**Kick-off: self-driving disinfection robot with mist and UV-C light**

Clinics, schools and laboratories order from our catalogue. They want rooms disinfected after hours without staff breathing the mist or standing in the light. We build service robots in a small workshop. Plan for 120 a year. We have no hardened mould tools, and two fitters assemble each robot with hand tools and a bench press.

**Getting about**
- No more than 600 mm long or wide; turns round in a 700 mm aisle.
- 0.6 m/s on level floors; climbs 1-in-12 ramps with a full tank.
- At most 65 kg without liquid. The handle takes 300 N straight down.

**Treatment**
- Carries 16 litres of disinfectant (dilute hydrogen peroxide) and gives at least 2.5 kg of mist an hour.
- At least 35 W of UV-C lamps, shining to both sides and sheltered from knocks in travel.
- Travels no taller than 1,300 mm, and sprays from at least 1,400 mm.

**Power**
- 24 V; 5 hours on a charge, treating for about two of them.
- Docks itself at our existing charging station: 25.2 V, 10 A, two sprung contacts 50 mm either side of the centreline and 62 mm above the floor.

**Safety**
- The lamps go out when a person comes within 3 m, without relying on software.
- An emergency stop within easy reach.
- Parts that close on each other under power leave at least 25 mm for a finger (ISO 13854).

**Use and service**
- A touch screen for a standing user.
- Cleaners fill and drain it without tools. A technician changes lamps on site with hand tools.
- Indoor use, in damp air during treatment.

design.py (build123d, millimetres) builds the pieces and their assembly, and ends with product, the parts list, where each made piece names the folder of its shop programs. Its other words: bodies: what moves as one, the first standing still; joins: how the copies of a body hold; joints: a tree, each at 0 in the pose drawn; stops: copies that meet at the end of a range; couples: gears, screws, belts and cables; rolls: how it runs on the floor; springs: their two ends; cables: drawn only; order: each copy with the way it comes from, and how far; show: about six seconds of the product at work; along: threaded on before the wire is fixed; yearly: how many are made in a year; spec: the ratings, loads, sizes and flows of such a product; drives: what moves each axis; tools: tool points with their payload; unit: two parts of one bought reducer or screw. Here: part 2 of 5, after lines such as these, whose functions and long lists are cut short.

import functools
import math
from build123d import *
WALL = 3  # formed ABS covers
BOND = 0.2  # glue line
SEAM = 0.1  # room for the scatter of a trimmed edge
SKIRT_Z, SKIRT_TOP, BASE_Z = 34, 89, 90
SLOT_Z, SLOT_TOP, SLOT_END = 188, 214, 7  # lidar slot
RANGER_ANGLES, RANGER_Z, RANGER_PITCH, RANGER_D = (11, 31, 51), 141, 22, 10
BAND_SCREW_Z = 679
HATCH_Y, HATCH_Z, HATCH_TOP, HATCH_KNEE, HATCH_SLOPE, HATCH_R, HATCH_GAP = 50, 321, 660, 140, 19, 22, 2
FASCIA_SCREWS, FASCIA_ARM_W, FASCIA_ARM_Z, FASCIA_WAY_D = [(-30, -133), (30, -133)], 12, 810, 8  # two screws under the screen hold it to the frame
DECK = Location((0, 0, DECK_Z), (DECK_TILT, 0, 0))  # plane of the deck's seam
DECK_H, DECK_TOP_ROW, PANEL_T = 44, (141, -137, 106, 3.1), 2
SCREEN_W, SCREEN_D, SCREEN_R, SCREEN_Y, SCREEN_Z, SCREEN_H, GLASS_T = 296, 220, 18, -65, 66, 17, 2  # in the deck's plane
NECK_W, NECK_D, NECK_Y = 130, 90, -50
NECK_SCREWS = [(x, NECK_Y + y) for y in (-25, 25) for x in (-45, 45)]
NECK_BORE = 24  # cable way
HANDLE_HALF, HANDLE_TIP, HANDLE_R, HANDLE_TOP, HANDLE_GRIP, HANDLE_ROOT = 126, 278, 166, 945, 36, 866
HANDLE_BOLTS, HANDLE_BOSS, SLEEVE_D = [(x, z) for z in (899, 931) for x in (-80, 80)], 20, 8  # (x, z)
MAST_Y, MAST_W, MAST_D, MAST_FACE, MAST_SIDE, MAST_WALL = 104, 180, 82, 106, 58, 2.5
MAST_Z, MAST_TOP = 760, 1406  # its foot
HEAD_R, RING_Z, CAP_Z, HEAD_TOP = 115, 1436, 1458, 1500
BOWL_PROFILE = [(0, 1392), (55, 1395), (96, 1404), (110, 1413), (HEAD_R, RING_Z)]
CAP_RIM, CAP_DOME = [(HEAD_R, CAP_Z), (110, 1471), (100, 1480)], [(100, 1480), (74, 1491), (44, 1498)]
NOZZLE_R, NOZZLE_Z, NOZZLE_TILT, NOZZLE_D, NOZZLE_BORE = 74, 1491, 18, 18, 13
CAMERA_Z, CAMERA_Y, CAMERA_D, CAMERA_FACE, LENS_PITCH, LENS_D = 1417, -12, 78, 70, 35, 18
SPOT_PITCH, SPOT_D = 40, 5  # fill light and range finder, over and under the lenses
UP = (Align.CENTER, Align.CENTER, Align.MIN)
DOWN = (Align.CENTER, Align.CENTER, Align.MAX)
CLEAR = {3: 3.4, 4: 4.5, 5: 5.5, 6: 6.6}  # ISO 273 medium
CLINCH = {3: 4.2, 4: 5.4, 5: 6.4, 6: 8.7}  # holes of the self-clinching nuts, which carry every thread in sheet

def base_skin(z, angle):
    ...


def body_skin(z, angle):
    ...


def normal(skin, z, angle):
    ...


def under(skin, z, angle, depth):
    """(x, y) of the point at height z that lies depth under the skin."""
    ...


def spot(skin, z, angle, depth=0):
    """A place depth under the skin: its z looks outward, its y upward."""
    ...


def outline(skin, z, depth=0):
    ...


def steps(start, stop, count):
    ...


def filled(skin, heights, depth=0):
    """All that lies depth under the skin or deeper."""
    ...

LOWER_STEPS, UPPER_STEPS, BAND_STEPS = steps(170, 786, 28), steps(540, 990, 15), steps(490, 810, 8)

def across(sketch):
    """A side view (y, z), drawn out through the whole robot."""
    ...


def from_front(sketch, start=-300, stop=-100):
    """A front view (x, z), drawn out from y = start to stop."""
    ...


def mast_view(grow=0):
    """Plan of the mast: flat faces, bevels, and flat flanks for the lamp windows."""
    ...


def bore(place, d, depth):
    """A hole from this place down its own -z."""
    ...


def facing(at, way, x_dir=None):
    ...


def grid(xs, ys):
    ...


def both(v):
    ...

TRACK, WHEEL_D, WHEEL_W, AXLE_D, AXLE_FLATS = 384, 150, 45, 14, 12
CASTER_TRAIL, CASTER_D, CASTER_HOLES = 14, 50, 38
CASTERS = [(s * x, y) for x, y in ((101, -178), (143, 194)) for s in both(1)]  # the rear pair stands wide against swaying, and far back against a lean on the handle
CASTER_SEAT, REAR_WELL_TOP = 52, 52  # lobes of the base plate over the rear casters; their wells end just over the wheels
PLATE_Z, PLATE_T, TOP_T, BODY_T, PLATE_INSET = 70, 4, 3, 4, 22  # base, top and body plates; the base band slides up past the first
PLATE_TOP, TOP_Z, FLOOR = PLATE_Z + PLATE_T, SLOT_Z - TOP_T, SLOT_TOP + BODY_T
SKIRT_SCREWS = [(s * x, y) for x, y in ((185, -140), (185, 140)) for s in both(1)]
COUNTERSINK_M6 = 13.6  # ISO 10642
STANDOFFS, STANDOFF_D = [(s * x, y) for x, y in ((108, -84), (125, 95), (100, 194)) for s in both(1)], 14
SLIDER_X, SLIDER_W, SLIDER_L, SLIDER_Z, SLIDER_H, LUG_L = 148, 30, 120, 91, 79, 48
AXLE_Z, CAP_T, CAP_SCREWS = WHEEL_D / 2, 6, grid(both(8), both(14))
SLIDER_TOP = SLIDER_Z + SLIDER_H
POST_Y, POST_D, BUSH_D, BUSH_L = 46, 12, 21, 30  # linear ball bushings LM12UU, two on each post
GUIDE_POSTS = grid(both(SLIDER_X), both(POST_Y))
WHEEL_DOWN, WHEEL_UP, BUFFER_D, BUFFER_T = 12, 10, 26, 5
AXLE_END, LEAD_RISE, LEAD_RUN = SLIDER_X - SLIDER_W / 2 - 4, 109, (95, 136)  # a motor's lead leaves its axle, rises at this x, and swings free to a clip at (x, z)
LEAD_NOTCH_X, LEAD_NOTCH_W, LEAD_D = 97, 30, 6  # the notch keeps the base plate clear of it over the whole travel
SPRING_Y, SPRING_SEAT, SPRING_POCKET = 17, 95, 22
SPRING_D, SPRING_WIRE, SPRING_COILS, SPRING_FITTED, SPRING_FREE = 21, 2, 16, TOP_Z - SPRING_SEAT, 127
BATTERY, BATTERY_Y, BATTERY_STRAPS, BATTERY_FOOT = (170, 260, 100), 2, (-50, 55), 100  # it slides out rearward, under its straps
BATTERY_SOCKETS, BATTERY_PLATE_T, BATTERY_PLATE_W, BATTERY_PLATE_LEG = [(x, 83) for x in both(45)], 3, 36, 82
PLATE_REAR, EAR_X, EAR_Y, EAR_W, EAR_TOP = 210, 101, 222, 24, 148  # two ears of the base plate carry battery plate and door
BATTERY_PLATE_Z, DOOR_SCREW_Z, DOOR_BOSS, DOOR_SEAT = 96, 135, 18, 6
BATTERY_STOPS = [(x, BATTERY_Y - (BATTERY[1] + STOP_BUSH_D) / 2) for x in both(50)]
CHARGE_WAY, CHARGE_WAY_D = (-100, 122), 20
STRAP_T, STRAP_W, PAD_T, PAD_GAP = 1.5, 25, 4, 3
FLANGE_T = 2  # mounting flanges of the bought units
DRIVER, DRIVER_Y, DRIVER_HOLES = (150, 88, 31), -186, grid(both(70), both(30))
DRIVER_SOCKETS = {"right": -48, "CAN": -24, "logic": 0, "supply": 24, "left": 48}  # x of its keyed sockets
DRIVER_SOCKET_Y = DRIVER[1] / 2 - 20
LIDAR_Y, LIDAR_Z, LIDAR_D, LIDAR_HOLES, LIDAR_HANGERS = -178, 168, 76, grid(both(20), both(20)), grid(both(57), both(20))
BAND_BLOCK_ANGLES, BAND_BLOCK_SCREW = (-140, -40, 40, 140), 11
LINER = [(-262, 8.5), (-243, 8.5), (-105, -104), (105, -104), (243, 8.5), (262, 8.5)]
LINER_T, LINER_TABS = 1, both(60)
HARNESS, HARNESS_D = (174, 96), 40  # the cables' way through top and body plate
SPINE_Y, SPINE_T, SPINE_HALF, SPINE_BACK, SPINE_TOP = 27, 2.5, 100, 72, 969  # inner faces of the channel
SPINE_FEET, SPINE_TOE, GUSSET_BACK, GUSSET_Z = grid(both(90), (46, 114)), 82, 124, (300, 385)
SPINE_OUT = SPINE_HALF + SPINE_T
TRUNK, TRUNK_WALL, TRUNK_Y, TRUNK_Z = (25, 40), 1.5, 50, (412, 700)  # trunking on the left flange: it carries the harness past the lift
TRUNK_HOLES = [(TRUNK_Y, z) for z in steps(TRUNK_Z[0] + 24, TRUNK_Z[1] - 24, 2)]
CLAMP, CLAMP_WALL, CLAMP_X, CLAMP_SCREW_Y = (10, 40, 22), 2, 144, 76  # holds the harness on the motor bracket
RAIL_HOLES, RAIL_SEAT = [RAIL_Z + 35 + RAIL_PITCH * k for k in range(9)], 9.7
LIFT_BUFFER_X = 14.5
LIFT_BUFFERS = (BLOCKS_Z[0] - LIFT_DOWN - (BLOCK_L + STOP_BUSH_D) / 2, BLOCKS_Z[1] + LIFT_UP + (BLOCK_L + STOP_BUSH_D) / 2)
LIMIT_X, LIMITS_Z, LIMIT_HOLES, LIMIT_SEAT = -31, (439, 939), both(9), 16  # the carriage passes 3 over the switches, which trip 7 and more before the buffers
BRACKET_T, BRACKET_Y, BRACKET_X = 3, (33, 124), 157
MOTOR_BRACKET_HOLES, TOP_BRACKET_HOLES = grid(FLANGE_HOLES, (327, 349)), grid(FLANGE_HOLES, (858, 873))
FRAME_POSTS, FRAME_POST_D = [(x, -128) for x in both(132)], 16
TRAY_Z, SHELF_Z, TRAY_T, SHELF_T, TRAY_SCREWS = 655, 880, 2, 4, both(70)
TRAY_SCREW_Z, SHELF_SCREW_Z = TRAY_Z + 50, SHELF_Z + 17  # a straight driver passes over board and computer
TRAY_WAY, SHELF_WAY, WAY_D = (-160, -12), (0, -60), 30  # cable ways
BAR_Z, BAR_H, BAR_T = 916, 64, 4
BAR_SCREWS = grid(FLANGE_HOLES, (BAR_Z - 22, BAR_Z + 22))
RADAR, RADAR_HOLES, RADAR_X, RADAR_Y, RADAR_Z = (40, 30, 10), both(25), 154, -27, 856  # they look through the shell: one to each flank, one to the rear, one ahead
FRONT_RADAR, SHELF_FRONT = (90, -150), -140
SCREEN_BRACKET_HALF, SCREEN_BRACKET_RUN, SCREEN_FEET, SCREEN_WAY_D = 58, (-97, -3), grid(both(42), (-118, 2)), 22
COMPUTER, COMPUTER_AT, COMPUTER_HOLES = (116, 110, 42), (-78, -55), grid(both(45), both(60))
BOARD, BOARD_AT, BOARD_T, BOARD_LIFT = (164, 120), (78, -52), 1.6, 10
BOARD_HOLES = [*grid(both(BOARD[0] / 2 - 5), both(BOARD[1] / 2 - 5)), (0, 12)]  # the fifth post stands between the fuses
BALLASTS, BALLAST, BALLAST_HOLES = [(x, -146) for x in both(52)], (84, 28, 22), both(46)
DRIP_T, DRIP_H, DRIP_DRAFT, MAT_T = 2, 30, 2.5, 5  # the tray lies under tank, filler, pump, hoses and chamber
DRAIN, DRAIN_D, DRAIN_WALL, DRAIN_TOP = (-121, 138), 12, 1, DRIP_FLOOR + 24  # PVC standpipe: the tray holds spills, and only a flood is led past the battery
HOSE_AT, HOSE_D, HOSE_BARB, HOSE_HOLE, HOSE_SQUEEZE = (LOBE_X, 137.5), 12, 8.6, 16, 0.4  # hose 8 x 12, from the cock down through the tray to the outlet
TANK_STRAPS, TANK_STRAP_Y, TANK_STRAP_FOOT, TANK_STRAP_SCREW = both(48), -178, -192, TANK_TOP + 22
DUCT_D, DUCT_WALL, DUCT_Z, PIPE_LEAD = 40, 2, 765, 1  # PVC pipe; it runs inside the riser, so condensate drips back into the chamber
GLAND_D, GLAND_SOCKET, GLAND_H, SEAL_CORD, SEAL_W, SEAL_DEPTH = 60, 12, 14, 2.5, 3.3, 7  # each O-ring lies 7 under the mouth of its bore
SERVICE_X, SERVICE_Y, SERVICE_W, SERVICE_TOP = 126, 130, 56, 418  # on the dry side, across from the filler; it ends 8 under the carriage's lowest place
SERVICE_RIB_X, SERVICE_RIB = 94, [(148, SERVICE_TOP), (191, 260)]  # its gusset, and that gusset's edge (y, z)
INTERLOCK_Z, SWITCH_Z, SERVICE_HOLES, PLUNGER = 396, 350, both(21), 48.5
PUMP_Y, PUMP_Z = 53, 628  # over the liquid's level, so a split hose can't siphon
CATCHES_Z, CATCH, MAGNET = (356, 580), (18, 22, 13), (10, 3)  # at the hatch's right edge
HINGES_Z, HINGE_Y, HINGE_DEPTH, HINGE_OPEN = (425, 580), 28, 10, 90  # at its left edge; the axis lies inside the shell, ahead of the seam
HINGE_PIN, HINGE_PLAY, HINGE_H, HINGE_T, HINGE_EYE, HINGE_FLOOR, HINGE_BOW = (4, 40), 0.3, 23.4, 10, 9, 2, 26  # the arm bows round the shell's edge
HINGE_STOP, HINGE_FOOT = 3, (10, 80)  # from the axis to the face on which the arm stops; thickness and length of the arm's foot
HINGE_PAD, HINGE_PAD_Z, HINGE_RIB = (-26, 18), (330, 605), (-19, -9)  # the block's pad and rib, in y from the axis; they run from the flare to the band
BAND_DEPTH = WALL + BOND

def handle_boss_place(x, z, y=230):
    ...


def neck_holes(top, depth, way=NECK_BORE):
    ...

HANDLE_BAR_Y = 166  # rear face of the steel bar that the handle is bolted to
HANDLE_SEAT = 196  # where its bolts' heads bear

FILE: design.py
def make_handle():
    centre = HANDLE_TIP - HANDLE_R
    foot, knee = (160, HANDLE_ROOT - 6), (226, HANDLE_TOP - HANDLE_GRIP)

    def root(angle):
        """Just over the line where the underside meets the shell."""
        z = HANDLE_ROOT
        for _ in range(3):
            x, y = under(body_skin, z, angle, -0.6)
            z = foot[1] + (y - foot[0]) * (knee[1] - foot[1]) / (knee[0] - foot[0])
        return x, z + 1.5

    with BuildSketch() as land:  # blunts the knife edge at the root
        with BuildLine():
            line = Spline([root(angle) for angle in steps(140, 220, 16)])
            Polyline(line @ 0, ((line @ 0).X, HANDLE_ROOT - 30), ((line @ 1).X, HANDLE_ROOT - 30), line @ 1)
        make_face()
    with BuildPart() as body:  # the shell, less the four bosses that reach through it
        add(filled(body_skin, steps(830, 960, 4), -0.6))
        with Locations([handle_boss_place(x, z, HANDLE_BAR_Y) for x, z in HANDLE_BOLTS]):
            Cylinder(HANDLE_BOSS / 2, HANDLE_SEAT - HANDLE_BAR_Y, align=UP, mode=Mode.SUBTRACT)
    with BuildSketch() as side:
        Polygon((120, HANDLE_ROOT - 20), foot, knee, (290, HANDLE_TOP - HANDLE_GRIP), (290, HANDLE_TOP), (120, HANDLE_TOP), align=None)
    with BuildPart() as part:
        with BuildSketch(Plane.XY.offset(HANDLE_ROOT - 20)) as plan:
            with Locations((0, centre)):
                Circle(HANDLE_R)
            with Locations((0, 140)):
                Rectangle(2 * HANDLE_HALF, 200, align=(Align.CENTER, Align.MIN), mode=Mode.INTERSECT)
            fillet(plan.vertices().filter_by(lambda v: v.Y > 200), 14)
        extrude(amount=120)
        add(across(side.sketch), mode=Mode.INTERSECT)
        fillet(part.edges().group_by(Axis.Z)[-1].filter_by(lambda e: e.center().Y > 145), 5)
        with BuildSketch(Plane.XY.offset(HANDLE_ROOT - 20)) as hand:  # room for the hand
            with Locations((0, centre)):
                Circle(HANDLE_R - 24)
            with Locations((0, 140)):
                Rectangle(2 * HANDLE_HALF - 44, 200, align=(Align.CENTER, Align.MIN), mode=Mode.INTERSECT)
            with Locations((0, HANDLE_SEAT)):
                Rectangle(400, 100, align=(Align.CENTER, Align.MAX), mode=Mode.SUBTRACT)
            fillet(hand.vertices(), 5)
        extrude(amount=120, mode=Mode.SUBTRACT)
        add(body.part, mode=Mode.SUBTRACT)
        add(from_front(land.sketch, 120, 200), mode=Mode.SUBTRACT)
        for x, z in HANDLE_BOLTS:
            bore(handle_boss_place(x, z), SLEEVE_D, 80)
            bore(handle_boss_place(x, z, HANDLE_TIP), 12, HANDLE_TIP - HANDLE_SEAT - 10)  # way of bolt and driver through the grip
    return part.part


def make_handle_sleeve():
    return tube(SLEEVE_D, CLEAR[6], HANDLE_SEAT - HANDLE_BAR_Y)


# ---------------------------------------------------------------- screen
SCREEN_WALL, DISPLAY, RIB_T = 4, (262, 196, 8), 3
PANEL_SCREWS = [(x, SCREEN_Y + y) for x, y in grid(both(110), both(75))]  # from below into the touch panel
PANEL_NECK_SCREWS = [(x, NECK_Y + y) for x, y in grid(both(40), both(28))]  # the same, through the neck
PANEL_THREAD, PANEL_SEAT, PANEL_SEAL_T, PANEL_SEAL_GAP = 5, 3, 1.5, 1
NECK_WALL, NECK_LOCKS, NECK_LOCK_Z = 3, both(8), 11  # side screws from the neck into its bracket
DISPLAY_BACK = SCREEN_H - DISPLAY[2]
NECK_H = SCREEN_Z - DECK_H - PANEL_T


def neck_lock(side, y):
    return facing((side * NECK_W / 2, NECK_Y + y, NECK_LOCK_Z), (side, 0, 0))


def make_screen_neck():
    with BuildPart() as part:
        with BuildSketch():
            with Locations((0, NECK_Y)):
                RectangleRounded(NECK_W, NECK_D, 25)
                RectangleRounded(NECK_W - 2 * NECK_WALL, NECK_D - 2 * NECK_WALL, 25 - NECK_WALL, mode=Mode.SUBTRACT)
        extrude(amount=NECK_H)
        with Locations((0, NECK_Y, NECK_H)):
            Box(NECK_W - 30, NECK_D - 2 * NECK_WALL, NECK_WALL, align=DOWN)
        drill_down(PANEL_NECK_SCREWS, CLEAR[4], NECK_H, NECK_WALL)
        bore(Pos(0, NECK_Y, NECK_H), NECK_BORE, NECK_WALL)
        with Locations([neck_lock(s, y) for s in both(1) for y in NECK_LOCKS]):
            CounterSinkHole(CLEAR[4] / 2, 4.5, NECK_WALL, 90)
    return part.part


def make_neck_bracket():
    t, x = TRAY_T, NECK_W / 2 - NECK_WALL - SEAM - TRAY_T / 2
    with BuildPart() as part:
        with BuildSketch():
            with Locations((0, NECK_Y)):
                RectangleRounded(NECK_W - 24, NECK_D - 26, 6)
        extrude(amount=t)
        add(strip(FRONT, [(-x, NECK_H - 1), (-x, t / 2), (x, t / 2), (x, NECK_H - 1)], t, t, -NECK_Y - 16, -NECK_Y + 16))
        neck_holes(t, t, NECK_BORE + 16)  # the cable stays clear of the steel
        drill_along(X_WAY, [(s * x, NECK_Y + y, NECK_LOCK_Z) for s in both(1) for y in NECK_LOCKS], CLINCH[4], t)
    return part.part


def make_screen_housing():
    with BuildPart() as part:
        with BuildSketch():
            with Locations((0, SCREEN_Y)):
                RectangleRounded(SCREEN_W, SCREEN_D, SCREEN_R)
        extrude(amount=SCREEN_H)
        chamfer(part.edges().group_by(Axis.Z)[0], 4)
        fillet(part.edges().filter_by_position(Axis.Z, 3.9, 4.1), 6)
        with BuildSketch(Plane.XY.offset(SCREEN_WALL)):
            with Locations((0, SCREEN_Y)):
                RectangleRounded(SCREEN_W - 14, SCREEN_D - 14, SCREEN_R - 7)
        extrude(amount=SCREEN_H, mode=Mode.SUBTRACT)
        with BuildSketch(Plane.XY.offset(SCREEN_WALL)):  # ribs that carry and locate the display
            with Locations([(s * x, SCREEN_Y) for x in (28, 62, PANEL_SCREWS[1][0]) for s in both(1)]):
                Rectangle(RIB_T, SCREEN_D - 10)
            with Locations([(0, y) for _, y in PANEL_SCREWS[::2]]):
                Rectangle(SCREEN_W - 10, RIB_T)
            with Locations(PANEL_SCREWS + PANEL_NECK_SCREWS):
                Circle(8)
        extrude(amount=SCREEN_H - SCREEN_WALL - 1)
        with Locations((0, SCREEN_Y, DISPLAY_BACK)):
            Box(DISPLAY[0] + 0.8, DISPLAY[1] + 0.8, SCREEN_H, align=UP, mode=Mode.SUBTRACT)
        with BuildSketch(Plane.XY.offset(SCREEN_H)):  # bed of the seal
            with Locations((0, SCREEN_Y)):
                RectangleRounded(SCREEN_W - 3.6, SCREEN_D - 3.6, SCREEN_R - 1.8)
        extrude(amount=-PANEL_SEAL_GAP, mode=Mode.SUBTRACT)
        drill_down(PANEL_SCREWS + PANEL_NECK_SCREWS, CLEAR[4], DISPLAY_BACK, DISPLAY_BACK)
        drill_down(PANEL_SCREWS, 8.5, PANEL_SEAT, PANEL_SEAT)
        bore(Pos(0, NECK_Y, SCREEN_WALL), NECK_BORE, SCREEN_WALL)
    return part.part


def make_panel_seal():
    with BuildPart() as part:
        with BuildSketch():
            RectangleRounded(SCREEN_W - 4.4, SCREEN_D - 4.4, SCREEN_R - 2.2)
            RectangleRounded(SCREEN_W - 14, SCREEN_D - 14, SCREEN_R - 7, mode=Mode.SUBTRACT)
        extrude(amount=PANEL_SEAL_T)
    return part.part


PANEL_THREADS = [(x, y - SCREEN_Y, -DISPLAY[2]) for x, y in PANEL_SCREWS + PANEL_NECK_SCREWS]


def make_touch_panel():
    """Cover glass with the 12 inch display and its computer behind it."""
    with BuildPart() as part:
        with BuildSketch():
            RectangleRounded(SCREEN_W - 3, SCREEN_D - 3, SCREEN_R - 1.5)
        extrude(amount=GLASS_T)
        Box(*DISPLAY, align=DOWN)
        with Locations(PANEL_THREADS):
            Cylinder(2, PANEL_THREAD, align=UP, mode=Mode.SUBTRACT)
    return part.part


# ---------------------------------------------------------------- head, built round its own axis at its true height
HEAD_WALL = 3
MAST_PORTS = grid(both(44), both(32))  # screw ports of the extrusion
HEAD_SCREWS = grid(both(62), both(66))
MAST_LEAD, MAST_LEAD_D = (-45, 0), 14  # seat of the camera's plug
PAN_T, PAN_PROFILE = 2, [(30, RING_Z), (62, 1455), (104, CAP_Z + BOND), (111.4, CAP_Z + BOND)]  # underside of the mist plenum's floor
HEAD_GLAND_H, HEAD_GLAND_FLANGE = 18, 4
CAMERA_FACE_T = 3
CAMERA_AXIS = facing((0, CAMERA_Y - MAST_Y, CAMERA_Z), (0, -1, 0), (1, 0, 0))
POD_PROFILE = [(CAMERA_D / 2, 0), (CAMERA_D / 2, -22), (CAMERA_D / 2 - 6, -52), (CAMERA_D / 2 - 18, -74)]
CAMERA_ROOM = 40  # depth of the pod's room


def turned(points):
    """A solid of revolution about z from (radius, z) corners."""
    with BuildPart() as part:
        with BuildSketch(Plane.XZ):
            Polygon(*points, align=None)
        revolve(axis=Axis.Z)
    return part.part


def bowl_body(inset=0):
    points = [(max(r - inset * (r / HEAD_R) ** 4, 0), z + inset * (z < RING_Z)) for r, z in BOWL_PROFILE]
    with BuildPart() as part:
        with BuildSketch(Plane.XZ):
            with BuildLine():
                Spline(points, tangents=[(1, 0), (0, 1)])
                Polyline(points[-1], (0, RING_Z), points[0])
            make_face()
        revolve(axis=Axis.Z)
    return part.part


def pod_body(grow=0):
    points = [(r + grow, z - grow * (z == POD_PROFILE[-1][1])) for r, z in POD_PROFILE]
    with BuildPart() as part:
        with BuildSketch(Plane.YZ):
            with BuildLine():
                Line(points[0], points[1])
                Spline(points[1:], tangents=[(0, -1), (-1, -1)])
                Polyline(points[-1], (0, points[-1][1]), (0, 0), points[0])
            make_face()
            if not grow:
                fillet(vertices().group_by(Axis.Y)[-1].sort_by(Axis.X)[-1], 2.5)
        revolve(axis=Axis.Z)
    return CAMERA_AXIS * part.part


def make_head_bowl():
    with BuildPart() as part:
        add(bowl_body())
        add(bowl_body(HEAD_WALL), mode=Mode.SUBTRACT)
        with BuildSketch(Plane.XY.offset(MAST_TOP - 12)):  # socket of the mast
            add(mast_view(3.5))
        extrude(amount=12 + 4)
        with BuildSketch(Plane.XY.offset(MAST_TOP - 6)):
            with Locations(HEAD_SCREWS):
                Circle(6)
        extrude(amount=RING_Z - MAST_TOP + 6 - 6)
        add(bowl_body(), mode=Mode.INTERSECT)
        add(pod_body())
        with BuildSketch(Plane.XY.offset(MAST_TOP)):
            add(mast_view(0.4))
        extrude(amount=-40, mode=Mode.SUBTRACT)
        bore(CAMERA_AXIS, CAMERA_FACE + 2 * BOND, CAMERA_FACE_T)
        bore(CAMERA_AXIS, CAMERA_FACE - 6, CAMERA_ROOM)
        bore(CAMERA_AXIS * Pos(0, 2), 12, 80)
        bore(Pos(0, 0, RING_Z), DUCT_D + 2, 50)
        bore(Pos(*MAST_LEAD, RING_Z), MAST_LEAD_D, 50)
        for x, y in MAST_PORTS:
            bore(Pos(x, y, RING_Z), CLEAR[5], 50)
        for x, y in HEAD_SCREWS:
            bore(Pos(x, y, RING_Z), CLEAR[3], 60)
            bore(Pos(x, y, MAST_TOP + 4), 7, 30)
    return part.part


def make_head_ring():
    """The grey ring stays dry. With cap, pan and duct it lifts off for cleaning."""
    with BuildPart() as part:
        add(turned([(HEAD_R - 6, RING_Z + BOND), (HEAD_R, RING_Z + BOND), (HEAD_R, CAP_Z), (HEAD_R - 6, CAP_Z)]))
        with BuildSketch(Plane.XY.offset(RING_Z + BOND)):  # lugs
            for x, y in HEAD_SCREWS:
                with Locations(Pos(x, y) * Rot(0, 0, math.degrees(math.atan2(y, x)))):
                    Rectangle(HEAD_R - 3 - math.hypot(x, y), 6, align=(Align.MIN, Align.CENTER))
        extrude(amount=12)
        with Locations([(x, y, RING_Z - 6) for x, y in HEAD_SCREWS]):
            Cylinder(5, 18 + BOND, align=UP)
        add(pod_body(0.5), mode=Mode.SUBTRACT)
        for x, y in HEAD_SCREWS:
            bore(Pos(x, y, RING_Z + 2), 4, 8)  # M3 heat-set inserts
    return part.part


DUCT_BORE = DUCT_D - 2 * DUCT_WALL


def pan_underside(start):
    with BuildLine() as line:
        FilletPolyline((start, RING_Z), *PAN_PROFILE, radius=8)
    return line.wire()


def make_mist_pan():
    """Floor of the mist plenum, solvent welded into the cap; it falls to the duct."""
    with BuildPart() as part:
        with BuildSketch(Plane.XZ):
            with BuildLine():
                offset(pan_underside(DUCT_BORE / 2), PAN_T, side=Side.LEFT)
            make_face()
        revolve(axis=Axis.Z)
    return part.part


def make_head_gland():
    socket, r, low = DUCT_D / 2 + 0.1, GLAND_D / 2 - 2, -HEAD_GLAND_H
    return turned([(socket + 1, low), (socket + 4, low), (socket + 4, -HEAD_GLAND_FLANGE), (r, -HEAD_GLAND_FLANGE), (r, 0), (DUCT_BORE / 2, 0),
                   (DUCT_BORE / 2, -HEAD_GLAND_FLANGE), (socket, -HEAD_GLAND_FLANGE), (socket, low + 1)])


def make_camera_plug():
    r = MAST_LEAD_D / 2
    return turned([(0, -10), (r - 0.6, -10), (r - 0.1, -9.5), (r - 0.1, 0), (r + 1, 0), (r + 1, 3), (0, 3)])


NOZZLES = [Rot(0, 0, 30 + 60 * k) * Pos(NOZZLE_R, 0, NOZZLE_Z) * Rot(0, NOZZLE_TILT, 0) for k in range(6)]


def cap_body(inset=0, below=0):
    rim = [(r - inset * f, z - inset * g) for (r, z), f, g in zip(CAP_RIM, (1, 0.85, 0.55), (0, 0.55, 0.87))]
    dome = [rim[-1], *[(r - inset * f, z - inset * g) for (r, z), f, g in zip(CAP_DOME[1:], (0.3, 0.45), (0.95, 0.97))]]
    with BuildPart() as part:
        with BuildSketch(Plane.XZ):
            with BuildLine():
                ThreePointArc(rim)
                ThreePointArc(dome)
                Polyline(dome[-1], (dome[-1][0] - 2, HEAD_TOP - inset), (0, HEAD_TOP - inset), (0, CAP_Z - below), *([(rim[0][0] + 0.05 * below, CAP_Z - below)] if below else []), rim[0])
            make_face()
        revolve(axis=Axis.Z)
    return part.part


def make_head_cap():
    with BuildPart() as part:
        add(cap_body())
        add(cap_body(HEAD_WALL), mode=Mode.SUBTRACT)
        split(bisect_by=Plane.XY.offset(CAP_Z + SEAM), keep=Keep.TOP)
        for place in NOZZLES:
            bore(place * Pos(0, 0, 3), NOZZLE_D, 9)
    return part.part


NOZZLE_PROFILE = [(NOZZLE_BORE / 2, -8), (NOZZLE_D / 2 - 0.6, -8), (NOZZLE_D / 2 - 0.1, -7.5), (NOZZLE_D / 2 - 0.1, 0), (11, 0), (11, 1.5), (9, 3.5), (NOZZLE_BORE / 2, 3.5)]


def make_nozzle():
    return turned(NOZZLE_PROFILE)


def make_camera_face():
    with BuildPart() as part:
        with BuildSketch():
            Circle(CAMERA_FACE / 2)
            with Locations([(x, 0) for x in both(LENS_PITCH / 2)]):
                Circle(LENS_D / 2 + BOND, mode=Mode.SUBTRACT)
            with Locations([(0, y) for y in both(SPOT_PITCH / 2)]):
                Circle(SPOT_D / 2, mode=Mode.SUBTRACT)
        extrude(amount=CAMERA_FACE_T)
    return part.part


def make_camera():
    """Its four windows fill the holes of the face, and are sealed in them."""
    with BuildPart() as part:
        Box(56, 26, 24, align=DOWN)
        Box(14, SPOT_PITCH + 12, 10, align=DOWN)
        with Locations([(0, y) for y in both(SPOT_PITCH / 2)]):
            Cylinder(SPOT_D / 2 - SEAM, CAMERA_FACE_T, align=UP)
        with Locations([(x, 0) for x in both(LENS_PITCH / 2)]):
            Cylinder(LENS_D / 2, CAMERA_FACE_T + 0.8, align=UP)
        for x in both(LENS_PITCH / 2):
            bore(Pos(x, 0, CAMERA_FACE_T + 0.8), LENS_D - 6, 1.5)
    return part.part


# ---------------------------------------------------------------- tools of the sheet pieces
def bent(points, thickness, radius):
    """Section of a bent strip from the corners of its middle line."""
    p = [Vector(*q) for q in points]
    ways = [(b - a).normalized() for a, b in zip(p, p[1:])]
    lefts = [Vector(-w.Y, w.X) for w in ways]
    mitres = [lefts[0], *[(a + b) / (1 + a.dot(b)) for a, b in zip(lefts, lefts[1:])], lefts[-1]]
    sides = {s: [q + m * (s * thickness / 2) for q, m in zip(p, mitres)] for s in both(1)}
    with BuildSketch() as sketch:
        Polygon(*[(q.X, q.Y) for q in sides[-1] + sides[1][::-1]], align=None)
        for k in range(1, len(p) - 1):
            for s in both(1):
                inside = s * ways[k - 1].cross(ways[k]).Z > 0
                fillet(sketch.vertices().sort_by_distance(sides[s][k])[0], radius if inside else radius + thickness)
    return sketch.sketch


def strip(plane, points, thickness, radius, start, stop):
    """A bent strip, from start to stop along the plane's normal."""
    with BuildPart() as part:
        with BuildSketch(plane.offset(start)):
            add(bent(points, thickness, radius))
        extrude(amount=stop - start)
    return part.part


def drill_down(points, d, top, depth, at=(0, 0)):
    with Locations([(at[0] + x, at[1] + y, top) for x, y in points]):
        Cylinder(d / 2, depth, align=DOWN, mode=Mode.SUBTRACT)


def drill_along(way, points, d, depth):
    """Holes that reach depth to both sides of their points."""
    with Locations([facing(p, way) for p in points]):
        Cylinder(d / 2, 2 * depth, mode=Mode.SUBTRACT)


def shifted(points, at):
    return [(at[0] + x, at[1] + y) for x, y in points]


def tube(outside, inside, length):
    with BuildPart() as part:
        with BuildSketch():
            Circle(outside / 2)
            Circle(inside / 2, mode=Mode.SUBTRACT)
        extrude(amount=length)
    return part.part


TAP_DRILL, PITCH = {3: 2.5, 4: 3.3, 5: 4.2, 6: 5}, {3: 0.5, 4: 0.7, 5: 0.8, 6: 1}
PILLAR_THREAD, POST_THREAD = 16, 12  # depths


def tapped(place, d, depth):
    """A blind tapped hole: the thread, then the core drill 5 deeper."""
    bore(place, d, depth)
    bore(place, TAP_DRILL[d], depth + 5)


def pillar(d, length, thread, depth):
    """A round bar with both ends tapped."""
    with BuildPart() as part:
        Cylinder(d / 2, length, align=UP)
        chamfer(part.edges().filter_by(GeomType.CIRCLE), 0.5)
        tapped(Pos(0, 0, length), thread, depth)
        tapped(Rot(180, 0, 0), thread, depth)
    return part.part


X_WAY, Y_WAY = (1, 0, 0), (0, 1, 0)
FRONT = Plane(origin=(0, 0, 0), x_dir=(1, 0, 0), z_dir=(0, -1, 0))  # sketch (x, z); its normal is -y


# ---------------------------------------------------------------- chassis
CASTER_SCREWS = [p for at in CASTERS for p in shifted(grid(both(CASTER_HOLES / 2), both(CASTER_HOLES / 2)), at)]
BATTERY_SCREWS = grid(both(BATTERY_FOOT), BATTERY_STRAPS)

def make_base_plate():
    t, ear = PLATE_T, EAR_Y - PLATE_T / 2
    with BuildPart() as part:
        with BuildSketch():
            add(outline(base_skin, BASE_Z, PLATE_INSET))
            with Locations((0, PLATE_REAR)):
                Rectangle(600, 100, align=(Align.CENTER, Align.MIN), mode=Mode.SUBTRACT)
            with Locations(CASTERS[2:]):
                RectangleRounded(CASTER_SEAT, CASTER_SEAT, 7)
            with Locations([(x, 0) for x in both(TRACK / 2)]):
                RectangleRounded(WHEEL_W + 11, WHEEL_D + 12, 8, mode=Mode.SUBTRACT)
            with Locations([(x, 0) for x in both(SLIDER_X)]):
                RectangleRounded(SLIDER_W + 36, LUG_L + 8, 6, mode=Mode.SUBTRACT)
                RectangleRounded(2 * (SLIDER_X - LEAD_NOTCH_X), LEAD_NOTCH_W, 10, mode=Mode.SUBTRACT)
            with Locations([(0, BATTERY_Y + y) for y in (-76, 0, 76, 152)]):  # lightening; the battery slides on their sides
                RectangleRounded(144, 64, 10, mode=Mode.SUBTRACT)
            with Locations((0, DRIVER_Y)):
                RectangleRounded(112, 60, 10, mode=Mode.SUBTRACT)
        extrude(amount=t)
        for x in both(EAR_X):
            add(strip(Plane.YZ, [(PLATE_REAR - 5, t / 2), (ear, t / 2), (ear, EAR_TOP - PLATE_Z)], t, t, x - EAR_W / 2, x + EAR_W / 2))
            drill_along(Y_WAY, [(x, ear, z - PLATE_Z) for z in (BATTERY_PLATE_Z, DOOR_SCREW_Z)], CLINCH[5], t)
        for points, d in ((CASTER_SCREWS + BATTERY_SCREWS, CLINCH[5]), (shifted(DRIVER_HOLES, (0, DRIVER_Y)) + BATTERY_STOPS, CLINCH[4]),
                          (STANDOFFS, CLEAR[6]), (GUIDE_POSTS, CLEAR[5]), (SKIRT_SCREWS, CLEAR[4]), ([CHARGE_WAY], CHARGE_WAY_D), ([DRAIN], DRAIN_D + 1)):
            drill_down(points, d, t, t)
    return part.part


BATTERY_PLATE_Y = BATTERY_Y + BATTERY[1] / 2 + PAD_GAP


def make_battery_plate():
    """Presses the battery against its stops, through a foam pad."""
    t, leg, end = BATTERY_PLATE_T, BATTERY_PLATE_LEG, EAR_X + EAR_W / 2 - 1
    crown, foot = BATTERY_PLATE_Y + t / 2, EAR_Y + t / 2
    with BuildPart() as part:
        add(strip(Plane.XY, [(-end, foot), (-leg, foot), (-leg, crown), (leg, crown), (leg, foot), (end, foot)], t, t, -BATTERY_PLATE_W / 2, BATTERY_PLATE_W / 2))
        drill_along(Y_WAY, [(x, foot, 0) for x in both(EAR_X)], CLEAR[5], t)
    return part.part


def band_block_place(angle):
    """Top of a block's back, on the base band's inside; its -y looks at the wall."""
    n = normal(base_skin, TOP_Z, angle)
    return Location((*under(base_skin, TOP_Z, angle, WALL + BOND), TOP_Z), (0, 0, math.degrees(math.atan2(n.X, -n.Y))))


BAND_BLOCK_H = 20
BAND_BLOCKS = [band_block_place(a) for a in BAND_BLOCK_ANGLES]
BAND_BLOCK_SCREWS = [tuple((p * Pos(0, BAND_BLOCK_SCREW)).position)[:2] for p in BAND_BLOCKS]


def make_band_block():
    with BuildPart() as part:
        with BuildSketch(Plane.YZ):
            Polygon((0.15, 0), (0.55, -BAND_BLOCK_H), (17, -BAND_BLOCK_H), (17, 0), align=None)
        extrude(amount=7, both=True)
        bore(Pos(0, BAND_BLOCK_SCREW), CLEAR[4], BAND_BLOCK_H)
    return part.part


def make_top_plate():
    """Floor of the lidar slot."""
    with BuildPart() as part:
        with BuildSketch():
            add(outline(base_skin, TOP_Z, WALL + 0.8))
            with Locations((0, LIDAR_Y)):
                Circle(LIDAR_D / 2 + 2, mode=Mode.SUBTRACT)
            with Locations(HARNESS):
                Circle(HARNESS_D / 2, mode=Mode.SUBTRACT)
            with Locations([(x, LINER[2][1]) for x in LINER_TABS]):
                Rectangle(20.4, 3, mode=Mode.SUBTRACT)
        extrude(amount=TOP_T)
        for points, d in ((STANDOFFS, CLEAR[6]), (GUIDE_POSTS, CLEAR[5]), (BAND_BLOCK_SCREWS + shifted(LIDAR_HANGERS, (0, LIDAR_Y)), CLINCH[4]),
                          ([DRAIN], DRAIN_D + 1), ([HOSE_AT], HOSE_HOLE)):
            drill_down(points, d, TOP_T, TOP_T)
    return part.part


def make_slot_liner():
    with BuildPart() as part:
        add(strip(Plane.XY, LINER, LINER_T, 2, 0, SLOT_TOP - SLOT_Z))
        with Locations([(x, LINER[2][1], 0) for x in LINER_TABS]):
            Box(20, LINER_T, TOP_T, align=DOWN)
    return part.part


SERVICE_FEET = [*[(SERVICE_X + x, SERVICE_Y + 17) for x in both(16)], (SERVICE_RIB_X + 16, SERVICE_RIB[1][0] - 13)]
SLOT_LEAD, SLOT_LEAD_D = (0, -228), 14  # way of the LED strip's lead


def make_body_plate():
    """Roof of the lidar slot and floor of the body; its edge locates the lower shells."""
    with BuildPart() as part:
        with BuildSketch():
            add(outline(body_skin, FLOOR, WALL + 1.5))
            with Locations(HARNESS):
                Circle(HARNESS_D / 2, mode=Mode.SUBTRACT)
        extrude(amount=BODY_T)
        with Locations([(x, y, BODY_T) for x, y in STANDOFFS]):
            CounterSinkHole(CLEAR[6] / 2, COUNTERSINK_M6 / 2, BODY_T, 90)
        for points, d in ((FRAME_POSTS, CLEAR[6]), (SPINE_FEET, CLINCH[6]), ([SLOT_LEAD], SLOT_LEAD_D), ([DRAIN], DRAIN_D + 2 * BOND), ([HOSE_AT], HOSE_HOLE + 4),
                          (SERVICE_FEET + [(x, TANK_STRAP_FOOT) for x in TANK_STRAPS], CLINCH[5])):
            drill_down(points, d, BODY_T, BODY_T)
    return part.part


BASE_ROOM = TOP_Z - PLATE_TOP
BUSH_SEAT = BUSH_D + 0.03  # for retaining compound


def make_standoff():
    return pillar(STANDOFF_D, BASE_ROOM, 6, PILLAR_THREAD)


def make_slot_spacer():
    return tube(STANDOFF_D, CLEAR[6], SLOT_TOP - SLOT_Z)


SKIRT_SPACER_D, SKIRT_SPACER_L, SKIRT_SPACER_THREAD = 10, PLATE_Z - SKIRT_Z - WALL, 10


def make_skirt_spacer():
    with BuildPart() as part:
        add(tube(SKIRT_SPACER_D, TAP_DRILL[4], SKIRT_SPACER_L))
        bore(Pos(0, 0, SKIRT_SPACER_L), 4, SKIRT_SPACER_THREAD)
        bore(Rot(180, 0, 0), 4, SKIRT_SPACER_THREAD)
    return part.part


def make_guide_post():
    return pillar(POST_D, BASE_ROOM, 5, POST_THREAD)


LUG_Z = AXLE_Z - AXLE_FLATS / 2 + 0.3  # the cap bears on the axle's flat, not on the lug
AXLE_SLOT, CAP_THREAD = AXLE_D + 0.1, 12


def make_slider():
    with BuildPart() as part:
        with Locations((0, 0, SLIDER_Z)):
            Box(SLIDER_W, SLIDER_L, SLIDER_H, align=UP)
            Box(SLIDER_W, LUG_L, SLIDER_Z - LUG_Z, align=DOWN)
        with Locations((0, 0, AXLE_Z + AXLE_FLATS / 2)):
            Box(SLIDER_W, AXLE_SLOT, AXLE_FLATS, align=DOWN, mode=Mode.SUBTRACT)
        drill_down([(0, y) for y in both(POST_Y)], BUSH_SEAT, SLIDER_TOP, SLIDER_H)
        drill_down([(0, y) for y in both(SPRING_Y)], SPRING_POCKET, SLIDER_TOP, SLIDER_TOP - SPRING_SEAT)
        for y, d in ((POST_Y, BUSH_SEAT), (SPRING_Y, SPRING_POCKET)):
            with Locations([(0, v, SLIDER_TOP) for v in both(y)]):
                Cone(d / 2, d / 2 + 0.5, 0.5, align=DOWN, mode=Mode.SUBTRACT)
        for x, y in CAP_SCREWS:
            tapped(Location((x, y, LUG_Z), (180, 0, 0)), 5, CAP_THREAD)
    return part.part


def make_axle_cap():
    with BuildPart() as part:
        with BuildSketch():
            RectangleRounded(SLIDER_W, LUG_L, 4)
        extrude(amount=CAP_T)
        drill_down(CAP_SCREWS, CLEAR[5], CAP_T, CAP_T)
    return part.part


def make_slider_bush():
    way, r = POST_D / 2 + 0.03, BUSH_D / 2
    return turned([(way, 0), (r - 0.5, 0), (r, 0.5), (r, BUSH_L - 0.5), (r - 0.5, BUSH_L), (way, BUSH_L)])


def make_wheel_buffer():
    return tube(BUFFER_D, POST_D - 0.3, BUFFER_T)


def make_wheel_spring():
    return tube(SPRING_D, SPRING_D - 2 * SPRING_WIRE, SPRING_FITTED)


def make_hub_stator():
    """Axle with two flats, and the wound stack; z runs outward from the wheel's middle."""
    shoulder = SLIDER_X + SLIDER_W / 2 - TRACK / 2
    with BuildPart() as part:
        with BuildSketch(Plane.XY.offset(shoulder)):
            Circle(AXLE_D / 2)
            Rectangle(AXLE_D, AXLE_FLATS, mode=Mode.INTERSECT)
        extrude(amount=AXLE_END - SLIDER_X - SLIDER_W / 2)
        add(turned([(0, shoulder), (10, shoulder), (10, -WHEEL_W / 2 - 0.3), (7.5, -WHEEL_W / 2 - 0.3), (7.5, -14), (12, -14), (12, -11), (50, -11), (50, 11), (12, 11), (12, 14), (7.5, 14), (7.5, 20), (0, 20)]))
        with PolarLocations(42, 24):
            Box(18, 4, 22, mode=Mode.SUBTRACT)
    return part.part


def make_hub_wheel():
    """Magnet ring, side covers with the bearings, and the tread."""
    half = WHEEL_W / 2
    with BuildPart() as part:
        with BuildSketch(Plane.XZ) as cut:
            Polygon((0, half), (0, 20.3), (7.55, 20.3), (7.55, 14.1), (16, 14.1), (16, 16), (51, 16), (51, -16), (16, -16), (16, -14.1), (7.55, -14.1), (7.55, -half),
                    (WHEEL_D / 2, -half), (WHEEL_D / 2, half), (58, half), (56, half - 2), (22, half - 2), (20, half), align=None)
            fillet(cut.vertices().group_by(Axis.X)[-1], 12)
        revolve(axis=Axis.Z)
    return part.part


def make_lead_clip():
    """Snaps round a standoff, and holds a motor's lead beside it."""
    r, reach = STANDOFF_D / 2, STANDOFFS[1][0] - LEAD_RUN[0]
    with BuildPart() as part:
        with BuildSketch():
            Circle(r + 1.6)
            Rectangle(reach + LEAD_D / 2 + 1.6, 10, align=(Align.MAX, Align.CENTER))
            Circle(r, mode=Mode.SUBTRACT)
            with Locations((r - 3, 0)):
                Rectangle(10, 20, align=(Align.MIN, Align.CENTER), mode=Mode.SUBTRACT)
        extrude(amount=5, both=True)
        drill_along(Y_WAY, [(-reach, 0, 0)], LEAD_D + 0.1, 10)
    return part.part


CASTER_PLATE_T = 2.5


def make_caster_plate():
    with BuildPart() as part:
        with BuildSketch():
            RectangleRounded(50, 50, 5)
        extrude(amount=-CASTER_PLATE_T)
        add(turned([(0, 0), (17, 0), (17, -7), (5, -7), (5, -11.2), (8, -11.2), (8, -14), (0, -14)]))
        drill_down(grid(both(CASTER_HOLES / 2), both(CASTER_HOLES / 2)), CLEAR[5], 0, CASTER_PLATE_T)
    return part.part


def make_caster_fork():
    hub = (CASTER_TRAIL, CASTER_D / 2 - PLATE_Z)
    with BuildPart() as part:
        with Locations((0, 0, -7.1)):
            Cylinder(17, 4, align=DOWN)
        with BuildSketch(Plane.YZ.offset(9.5), Plane.YZ.offset(-11.5)):
            Polygon((-11, -10), (hub[0] - 6, hub[1] - 3), (hub[0], hub[1] - 7), (hub[0] + 6, hub[1] - 3), (11, -10), align=None)
        extrude(amount=2)
        with Locations(facing((0, *hub), X_WAY)):
            Cylinder(3, 26)
        bore(Pos(0, 0, 0), 10.1, 12)
    return part.part


def make_caster_wheel():
    with BuildPart() as part:
        Cylinder(CASTER_D / 2, 18.6)
        fillet(part.edges().filter_by(GeomType.CIRCLE), 5)
        Cylinder(3.05, 20, mode=Mode.SUBTRACT)
    return part.part


def make_battery():
    with BuildPart() as part:
        Box(*BATTERY, align=UP)
        fillet(part.edges().filter_by(Axis.Y), 4)
        with Locations([(x, BATTERY[1] / 2, z) for x, z in BATTERY_SOCKETS]):  # load and charge sockets
            Box(18, 8, 10, align=(Align.CENTER, Align.MIN, Align.CENTER))
        add(strip(Plane.XY, [(-40, BATTERY[1] / 2), (-40, BATTERY[1] / 2 + 26), (40, BATTERY[1] / 2 + 26), (40, BATTERY[1] / 2)], 4, 6, 50, 62))  # grip
    return part.part


BATTERY_STRAP_H = BATTERY[2] + 1


def make_battery_strap():
    leg, top, foot = BATTERY[0] / 2 + 1 + STRAP_T / 2, BATTERY_STRAP_H + STRAP_T / 2, BATTERY_FOOT + 9
    with BuildPart() as part:
        add(strip(FRONT, [(-foot, STRAP_T / 2), (-leg, STRAP_T / 2), (-leg, top), (leg, top), (leg, STRAP_T / 2), (foot, STRAP_T / 2)], STRAP_T, STRAP_T, -STRAP_W / 2, STRAP_W / 2))
        drill_down([(x, 0) for x in both(BATTERY_FOOT)], CLEAR[5], STRAP_T, STRAP_T)
    return part.part


def make_strap_pad():
    with BuildPart() as part:
        with BuildSketch():
            RectangleRounded(140, STRAP_W - 1, 3)
        extrude(amount=PAD_T)
    return part.part


def flanged_case(size, flange, holes, d, radius=3):
    """A bought unit in a case, on a mounting flange."""
    with BuildPart() as part:
        with BuildSketch():
            RectangleRounded(*flange, 3)
        extrude(amount=FLANGE_T)
        with BuildSketch():
            RectangleRounded(*size[:2], radius)
        extrude(amount=size[2])
        drill_down(holes, d, FLANGE_T, FLANGE_T)
    return part.part


def make_wheel_driver():
    with BuildPart() as part:
        add(flanged_case((DRIVER[0] - 22, *DRIVER[1:]), DRIVER[:2], DRIVER_HOLES, CLEAR[4]))
        with Locations([(x, DRIVER_SOCKET_Y, DRIVER[2]) for x in DRIVER_SOCKETS.values()]):
            Box(20, 12, 9, align=UP)
        with Locations([(x, -18, DRIVER[2]) for x in range(-54, 55, 9)]):  # fins
            Box(5, 44, 6, align=DOWN, mode=Mode.SUBTRACT)
    return part.part


def make_lidar_bracket():
    t, leg = STRAP_T, LIDAR_D / 2 + 5
    low, high = LIDAR_Z - t / 2, TOP_Z - t / 2
    with BuildPart() as part:
        add(strip(FRONT, [(-66, high), (-leg, high), (-leg, low), (leg, low), (leg, high), (66, high)], t, t, -30, 30))
        drill_down(LIDAR_HOLES, CLEAR[3], LIDAR_Z, t)
        drill_down(LIDAR_HANGERS, CLEAR[4], TOP_Z, t)
    return part.part


def make_lidar_base():
    with BuildPart() as part:
        add(turned([(0, 0), (LIDAR_D / 2, 0), (LIDAR_D / 2, 19), (LIDAR_D / 2 - 3, 22), (6, 22), (6, 27), (9, 27), (9, 30), (0, 30)]))
        drill_down(LIDAR_HOLES, 3, 6, 6)
    return part.part


def make_lidar_head():
    with BuildPart() as part:
        add(turned([(6.05, 22.1), (33, 22.1), (33, 38), (30, 41), (0, 41), (0, 30.1), (9.1, 30.1), (9.1, 26.9), (6.05, 26.9)]))
        drill_along(Y_WAY, [(x, -33, 32) for x in both(11)], 9, 4)
    return part.part


def make_ranger():
    with BuildPart() as part:
        with Locations((0, 0, -WALL - BOND - 0.15)):
            Box(14, RANGER_PITCH + 14, 12, align=DOWN)
        with Locations([(0, y, -0.4) for y in both(RANGER_PITCH / 2)]):
            Cylinder(RANGER_D / 2, 4, align=DOWN)
            Cylinder(RANGER_D / 2 - 1.5, 1, align=DOWN, mode=Mode.SUBTRACT)
    return part.part


# ---------------------------------------------------------------- frame
WEB_FRONT = SPINE_Y - SPINE_T


def make_spine():
    t, x, y = SPINE_T, SPINE_HALF + SPINE_T / 2, SPINE_Y - SPINE_T / 2
    with BuildPart() as part:
        add(strip(Plane.XY, [(-x, SPINE_BACK), (-x, y), (x, y), (x, SPINE_BACK)], t, t, FLOOR + 8, SPINE_TOP))
        with BuildSketch(Plane.YZ.offset(SPINE_HALF), Plane.YZ.offset(-SPINE_OUT)):  # the flanges widen into gussets
            Polygon((SPINE_BACK, FLOOR + 8), (GUSSET_BACK, FLOOR + 8), (GUSSET_BACK, GUSSET_Z[0]), (SPINE_BACK, GUSSET_Z[1]), align=None)
        extrude(amount=t)
        for s in both(1):  # feet
            add(strip(FRONT, [(s * x, FLOOR + 12), (s * x, FLOOR + t / 2), (s * SPINE_TOE, FLOOR + t / 2)], t, t, -GUSSET_BACK, -SPINE_Y - 5))
        with BuildSketch(FRONT.offset(-SPINE_Y)):  # lightening, and ways for cables and for the driver of the mast's ties
            with Locations([(x, 500) for x in both(58)]):
                RectangleRounded(44, 120, 16)
            with Locations([(x, 798) for x in both(58)]):
                RectangleRounded(44, 160, 12)
            with Locations((0, 330)):
                RectangleRounded(130, 100, 20)
            with Locations((0, FLOOR)):  # the drip tray passes
                RectangleRounded(2 * SPINE_TOE + 2, 2 * DRIP_H + 10, 5)
            with Locations([(x, 622) for x in both(58)]):
                RectangleRounded(44, 36, 16)
        extrude(amount=t, mode=Mode.SUBTRACT)
        drill_down(SPINE_FEET, CLEAR[6], FLOOR + t, t)
        drill_along(Y_WAY, [(0, y, z) for z in RAIL_HOLES] + [(LIFT_BUFFER_X, y, z) for z in LIFT_BUFFERS], CLINCH[4], t)
        drill_along(Y_WAY, [(LIMIT_X, y, z + dz) for z in LIMITS_Z for dz in LIMIT_HOLES], CLINCH[3], t)
        drill_along(Y_WAY, [(dx, y, z) for z in (TRAY_SCREW_Z, SHELF_SCREW_Z) for dx in TRAY_SCREWS] + [(dx, y, TANK_STRAP_SCREW) for dx in TANK_STRAPS], CLINCH[5], t)
        drill_along(X_WAY, [(x, *p) for p in MOTOR_BRACKET_HOLES + TOP_BRACKET_HOLES] + [(s * x, *p) for s in both(1) for p in BAR_SCREWS], CLINCH[5], t)
        drill_along(X_WAY, [(-x, PUMP_Y, PUMP_Z + dz) for dz in SERVICE_HOLES] + [(x, *p) for p in TRUNK_HOLES], CLINCH[4], t)
    return part.part


LOWER_POST_L, UPPER_POST_L = TRAY_Z - FLOOR, SHELF_Z - TRAY_Z - TRAY_T


def make_lower_post():
    return pillar(FRAME_POST_D, LOWER_POST_L, 6, PILLAR_THREAD)


def make_upper_post():
    return pillar(FRAME_POST_D, UPPER_POST_L, 6, PILLAR_THREAD)


def shelf_flange(z, t, screw_z):
    """The upturned edge by which a shelf is screwed to the spine."""
    with BuildPart() as part:
        add(strip(Plane.YZ, [(WEB_FRONT - 12, z + t / 2), (WEB_FRONT - t / 2, z + t / 2), (WEB_FRONT - t / 2, screw_z + 12)], t, t, -84, 84))
        drill_along(Y_WAY, [(x, WEB_FRONT, screw_z) for x in TRAY_SCREWS], CLEAR[5], t)
    return part.part


TRAY_EAR = math.floor(10 * under(body_skin, BAND_SCREW_Z + 8, 90, BAND_DEPTH + WALL)[0]) / 10 - 2 * SEAM


def make_electronics_tray():
    t, back = TRAY_T, WEB_FRONT - 7
    with BuildPart() as part:
        with BuildSketch(Plane.XY.offset(TRAY_Z)) as plan:
            side = [(184, back), (184, -50), (150, -136), (106, -166)]
            Polygon(*side[::-1], *[(-x, y) for x, y in side], align=None)
            fillet(plan.vertices().filter_by(lambda v: v.Y < -20), 20)
        extrude(amount=t)
        add(shelf_flange(TRAY_Z, t, TRAY_SCREW_Z))
        drill_along(Y_WAY, [(0, WEB_FRONT, RAIL_HOLES[4])], 10, t)  # room for a rail screw's nut
        for s in both(1):  # ears for the screws through the band
            x = s * (TRAY_EAR - t / 2)
            add(strip(FRONT, [(s * 180, TRAY_Z + t / 2), (x, TRAY_Z + t / 2), (x, BAND_SCREW_Z + 8)], t, t, -14, 14))
            drill_along(X_WAY, [(x, 0, BAND_SCREW_Z)], CLINCH[4], t)
        for points, d in ((FRAME_POSTS, CLEAR[6]), ([TRAY_WAY], WAY_D), (shifted(COMPUTER_HOLES, COMPUTER_AT), CLINCH[4]),
                          (shifted(BOARD_HOLES, BOARD_AT) + [(x + dx, y) for x, y in BALLASTS for dx in BALLAST_HOLES], CLINCH[3])):
            drill_down(points, d, TRAY_Z + t, t)
    return part.part


def make_top_shelf():
    t, back = SHELF_T, WEB_FRONT - 10
    with BuildPart() as part:
        with BuildSketch(Plane.XY.offset(SHELF_Z)) as plan:
            side = [(144, back), (144, SHELF_FRONT)]
            Polygon(*side[::-1], *[(-x, y) for x, y in side], align=None)
            fillet(plan.vertices(), 10)
        extrude(amount=t)
        add(shelf_flange(SHELF_Z, t, SHELF_SCREW_Z))
        for s in both(1):  # ears for the radars
            x = s * (RADAR_X - t / 2)
            add(strip(FRONT, [(s * 140, SHELF_Z + t / 2), (x, SHELF_Z + t / 2), (x, RADAR_Z - RADAR[1] / 2)], t, t, -RADAR_Y - 32, -RADAR_Y + 32))
            drill_along(X_WAY, [(x, RADAR_Y + dy, RADAR_Z) for dy in RADAR_HOLES], CLINCH[3], t)
        x, y = FRONT_RADAR[0], FRONT_RADAR[1] + t / 2
        add(strip(Plane.YZ, [(SHELF_FRONT + 4, SHELF_Z + t / 2), (y, SHELF_Z + t / 2), (y, RADAR_Z - RADAR[1] / 2)], t, t, x - 32, x + 32))
        drill_along(Y_WAY, [(x + dx, y, RADAR_Z) for dx in RADAR_HOLES], CLINCH[3], t)
        for points, d in ((FRAME_POSTS, CLEAR[6]), (SCREEN_FEET, CLINCH[5]), (FASCIA_SCREWS, CLINCH[4]), ([SHELF_WAY], WAY_D)):
            drill_down(points, d, SHELF_Z + t, t)
    return part.part


def make_screen_bracket():
    t, foot = TRAY_T, SHELF_Z + SHELF_T + TRAY_T / 2
    front, rear = [tuple((DECK * Pos(0, y, DECK_H - WALL - t / 2)).position)[1:] for y in SCREEN_BRACKET_RUN]
    with BuildPart() as part:
        add(strip(Plane.YZ, [(front[0] - 23, foot), (front[0], foot), front, rear, (rear[0], foot), (rear[0] + 23, foot)], t, t, -SCREEN_BRACKET_HALF, SCREEN_BRACKET_HALF))
        drill_down(SCREEN_FEET, CLEAR[5], foot + t, 2 * t)
        for x, y in NECK_SCREWS:
            bore(DECK * Pos(x, y, DECK_H), CLINCH[5], 8)
        bore(DECK * Pos(0, NECK_Y, DECK_H), SCREEN_WAY_D, 8)
    return part.part


def make_handle_bar():
    x, y = SPINE_OUT + BAR_T / 2, HANDLE_BAR_Y - BAR_T / 2
    with BuildPart() as part:
        add(strip(Plane.XY, [(-x, BRACKET_Y[0]), (-x, y), (x, y), (x, BRACKET_Y[0])], BAR_T, 6, BAR_Z - BAR_H / 2, BAR_Z + BAR_H / 2))
        with BuildSketch(Plane.YZ):  # lightening
            with Locations((MAST_Y + 4, BAR_Z)):
                SlotOverall(66, 34)
        extrude(amount=x + BAR_T, both=True, mode=Mode.SUBTRACT)
        drill_along(X_WAY, [(s * x, *p) for s in both(1) for p in BAR_SCREWS], CLEAR[5], BAR_T)
        drill_along(Y_WAY, [(dx, y, z) for dx, z in HANDLE_BOLTS], CLINCH[6], BAR_T)
        drill_along(Y_WAY, [(dx, y, BAR_Z) for dx in RADAR_HOLES], CLINCH[3], BAR_T)
    return part.part


def make_service_bracket():
    """An angle: one leg carries the two switches, the other is a gusset, and each has a foot."""
    t, x, y, low = TRAY_T, SERVICE_RIB_X, SERVICE_Y - TRAY_T / 2, FLOOR + 8
    edge, (neck, _), (heel, _) = SERVICE_X + SERVICE_W / 2, *SERVICE_RIB
    with BuildPart() as part:
        add(strip(Plane.XY, [(x, neck), (x, y), (edge, y)], t, t, low, SERVICE_TOP))
        with BuildSketch(Plane.YZ.offset(x)):
            Polygon((neck, low), (heel, low), *SERVICE_RIB[::-1], align=None)
        extrude(amount=t / 2, both=True)
        add(strip(Plane.YZ, [(y, low + 4), (y, FLOOR + t / 2), (SERVICE_Y + 27, FLOOR + t / 2)], t, t, edge - SERVICE_W + 2, edge))
        add(strip(FRONT, [(x, low + 4), (x, FLOOR + t / 2), (x + 26, FLOOR + t / 2)], t, t, -heel, 26 - heel))
        drill_down(SERVICE_FEET, CLEAR[5], FLOOR + t, t)
        drill_along(Y_WAY, [(SERVICE_X + x, SERVICE_Y, z) for x, z in grid(SERVICE_HOLES, (INTERLOCK_Z, SWITCH_Z))], CLINCH[4], t)
    return part.part


def make_trunking():
    """Its floor lies on the spine at x = 0."""
    (depth, width), t = TRUNK, TRUNK_WALL
    with BuildPart() as part:
        with BuildSketch(Plane.XY.offset(TRUNK_Z[0])):
            Rectangle(depth - t, width, align=(Align.MIN, Align.CENTER))
            with Locations((t, 0)):
                Rectangle(depth, width - 2 * t, align=(Align.MIN, Align.CENTER), mode=Mode.SUBTRACT)
        extrude(amount=TRUNK_Z[1] - TRUNK_Z[0])
        drill_along(X_WAY, [(0, 0, z) for _, z in TRUNK_HOLES], CLEAR[4], t)
    return part.part


def make_trunking_lid():
    (depth, width), t = TRUNK, TRUNK_WALL
    with BuildPart() as part:
        with BuildSketch(Plane.XY.offset(TRUNK_Z[0])):
            with Locations((depth, 0)):
                Rectangle(t + 4, width + 2, align=(Align.MAX, Align.CENTER))
            Rectangle(depth - t, width, align=(Align.MIN, Align.CENTER), mode=Mode.SUBTRACT)
        extrude(amount=TRUNK_Z[1] - TRUNK_Z[0])
    return part.part


def make_harness_clamp():
    (length, width, height), t = CLAMP, CLAMP_WALL
    with BuildPart() as part:
        with BuildSketch(Plane.YZ):
            with Locations((0, height / 2)):
                RectangleRounded(width, height, 4)
                RectangleRounded(width - 2 * t, height - 2 * t, 4 - t, mode=Mode.SUBTRACT)
            Rectangle(CLAMP_SCREW_Y - TRUNK_Y + 5, t, align=(Align.MIN, Align.MIN))
        extrude(amount=length / 2, both=True)
        bore(Pos(0, CLAMP_SCREW_Y - TRUNK_Y, t), CLEAR[4], t)
    return part.part


def flank_angle(y, z):
    """The angle at which the left flank reaches this y."""
    angle = 100
    for _ in range(5):
        angle += (y - body_skin(z, angle).Y) / 3.6
    return angle


def catch_place(z, hatch):
    """Back of a magnet block beside the hatch's right seam; its magnet looks along its own +x, at its partner."""
    return spot(body_skin, z, -flank_angle(HATCH_Y + HATCH_GAP / 2, z), WALL + BOND + 0.3) * Rot(0, 0, 180 * (not hatch))


def make_catch_block():
    with BuildPart() as part:
        Box(*CATCH, align=(Align.MAX, Align.CENTER, Align.MAX))
        chamfer(part.edges().group_by(Axis.Z)[0].sort_by(Axis.X)[0], 8)
        bore(CATCH_MAGNET, MAGNET[0] + 0.2, MAGNET[1])
    return part.part


CATCH_MAGNET = facing((0, 0, -CATCH[2] / 2), X_WAY)
CATCHES = [catch_place(z, hatch) for hatch in (False, True) for z in CATCHES_Z]


def make_magnet():
    with BuildPart() as part:
        Cylinder(MAGNET[0] / 2, MAGNET[1], align=UP)
    return part.part


HINGE_POINTS = [Vector(body_skin(z, flank_angle(HINGE_Y, z)).X - HINGE_DEPTH, HINGE_Y, z) for z in HINGES_Z]
HINGE_WAY = (HINGE_POINTS[1] - HINGE_POINTS[0]).normalized()  # it leans with the flank, so both hinges are alike
HINGES = [facing(p, HINGE_WAY, Vector(Y_WAY).cross(HINGE_WAY)) for p in HINGE_POINTS]


def hinge_room(gap):
    """Plan, about the hinge's axis, of all that lies this far or further from the covers' inside."""
    return Pos(-HINGE_POINTS[1].X, -HINGE_Y) * outline(body_skin, HINGES_Z[1], WALL + gap)

def make_hinge_block():
    """One ribbed bar for both hinges, bonded inside the left shell; the pins are bonded in blind holes, and the arms' legs stop on the pad."""
    eye, gap = HINGE_EYE / 2, HINGE_H + 2 * HINGE_PLAY
    seats = [HINGES[0].inverse() * place for place in HINGES]
    with BuildPart() as part:
        with BuildSketch(Plane.XY.offset(HINGE_PAD_Z[0] - HINGES_Z[0])):
            for x, (front, rear) in ((HINGE_STOP, HINGE_PAD), (-HINGE_DEPTH, HINGE_RIB)):
                with Locations((x, front)):
                    Rectangle(3 * HINGE_DEPTH, rear - front, align=(Align.MIN, Align.MIN))
        extrude(amount=HINGE_PAD_Z[1] - HINGE_PAD_Z[0])
        with BuildSketch(*[Plane(seat).offset(HINGE_PIN[1] / 2) for seat in seats]):
            Circle(eye)
            Rectangle(eye, HINGE_EYE, align=(Align.MIN, Align.CENTER))
        extrude(amount=-HINGE_PIN[1] - HINGE_FLOOR)
        add(HINGES[0].inverse() * filled(body_skin, LOWER_STEPS, WALL + BOND), mode=Mode.INTERSECT)
        with Locations(seats):
            Cylinder(eye + HINGE_PLAY, gap, mode=Mode.SUBTRACT)
            with Locations((HINGE_STOP, 0)):
                Box(HINGE_EYE, HINGE_EYE + 1, gap, align=(Align.MAX, Align.CENTER, Align.CENTER), mode=Mode.SUBTRACT)
            Cylinder((HINGE_PIN[0] + BOND) / 2, HINGE_PIN[1], mode=Mode.SUBTRACT)
    return part.part
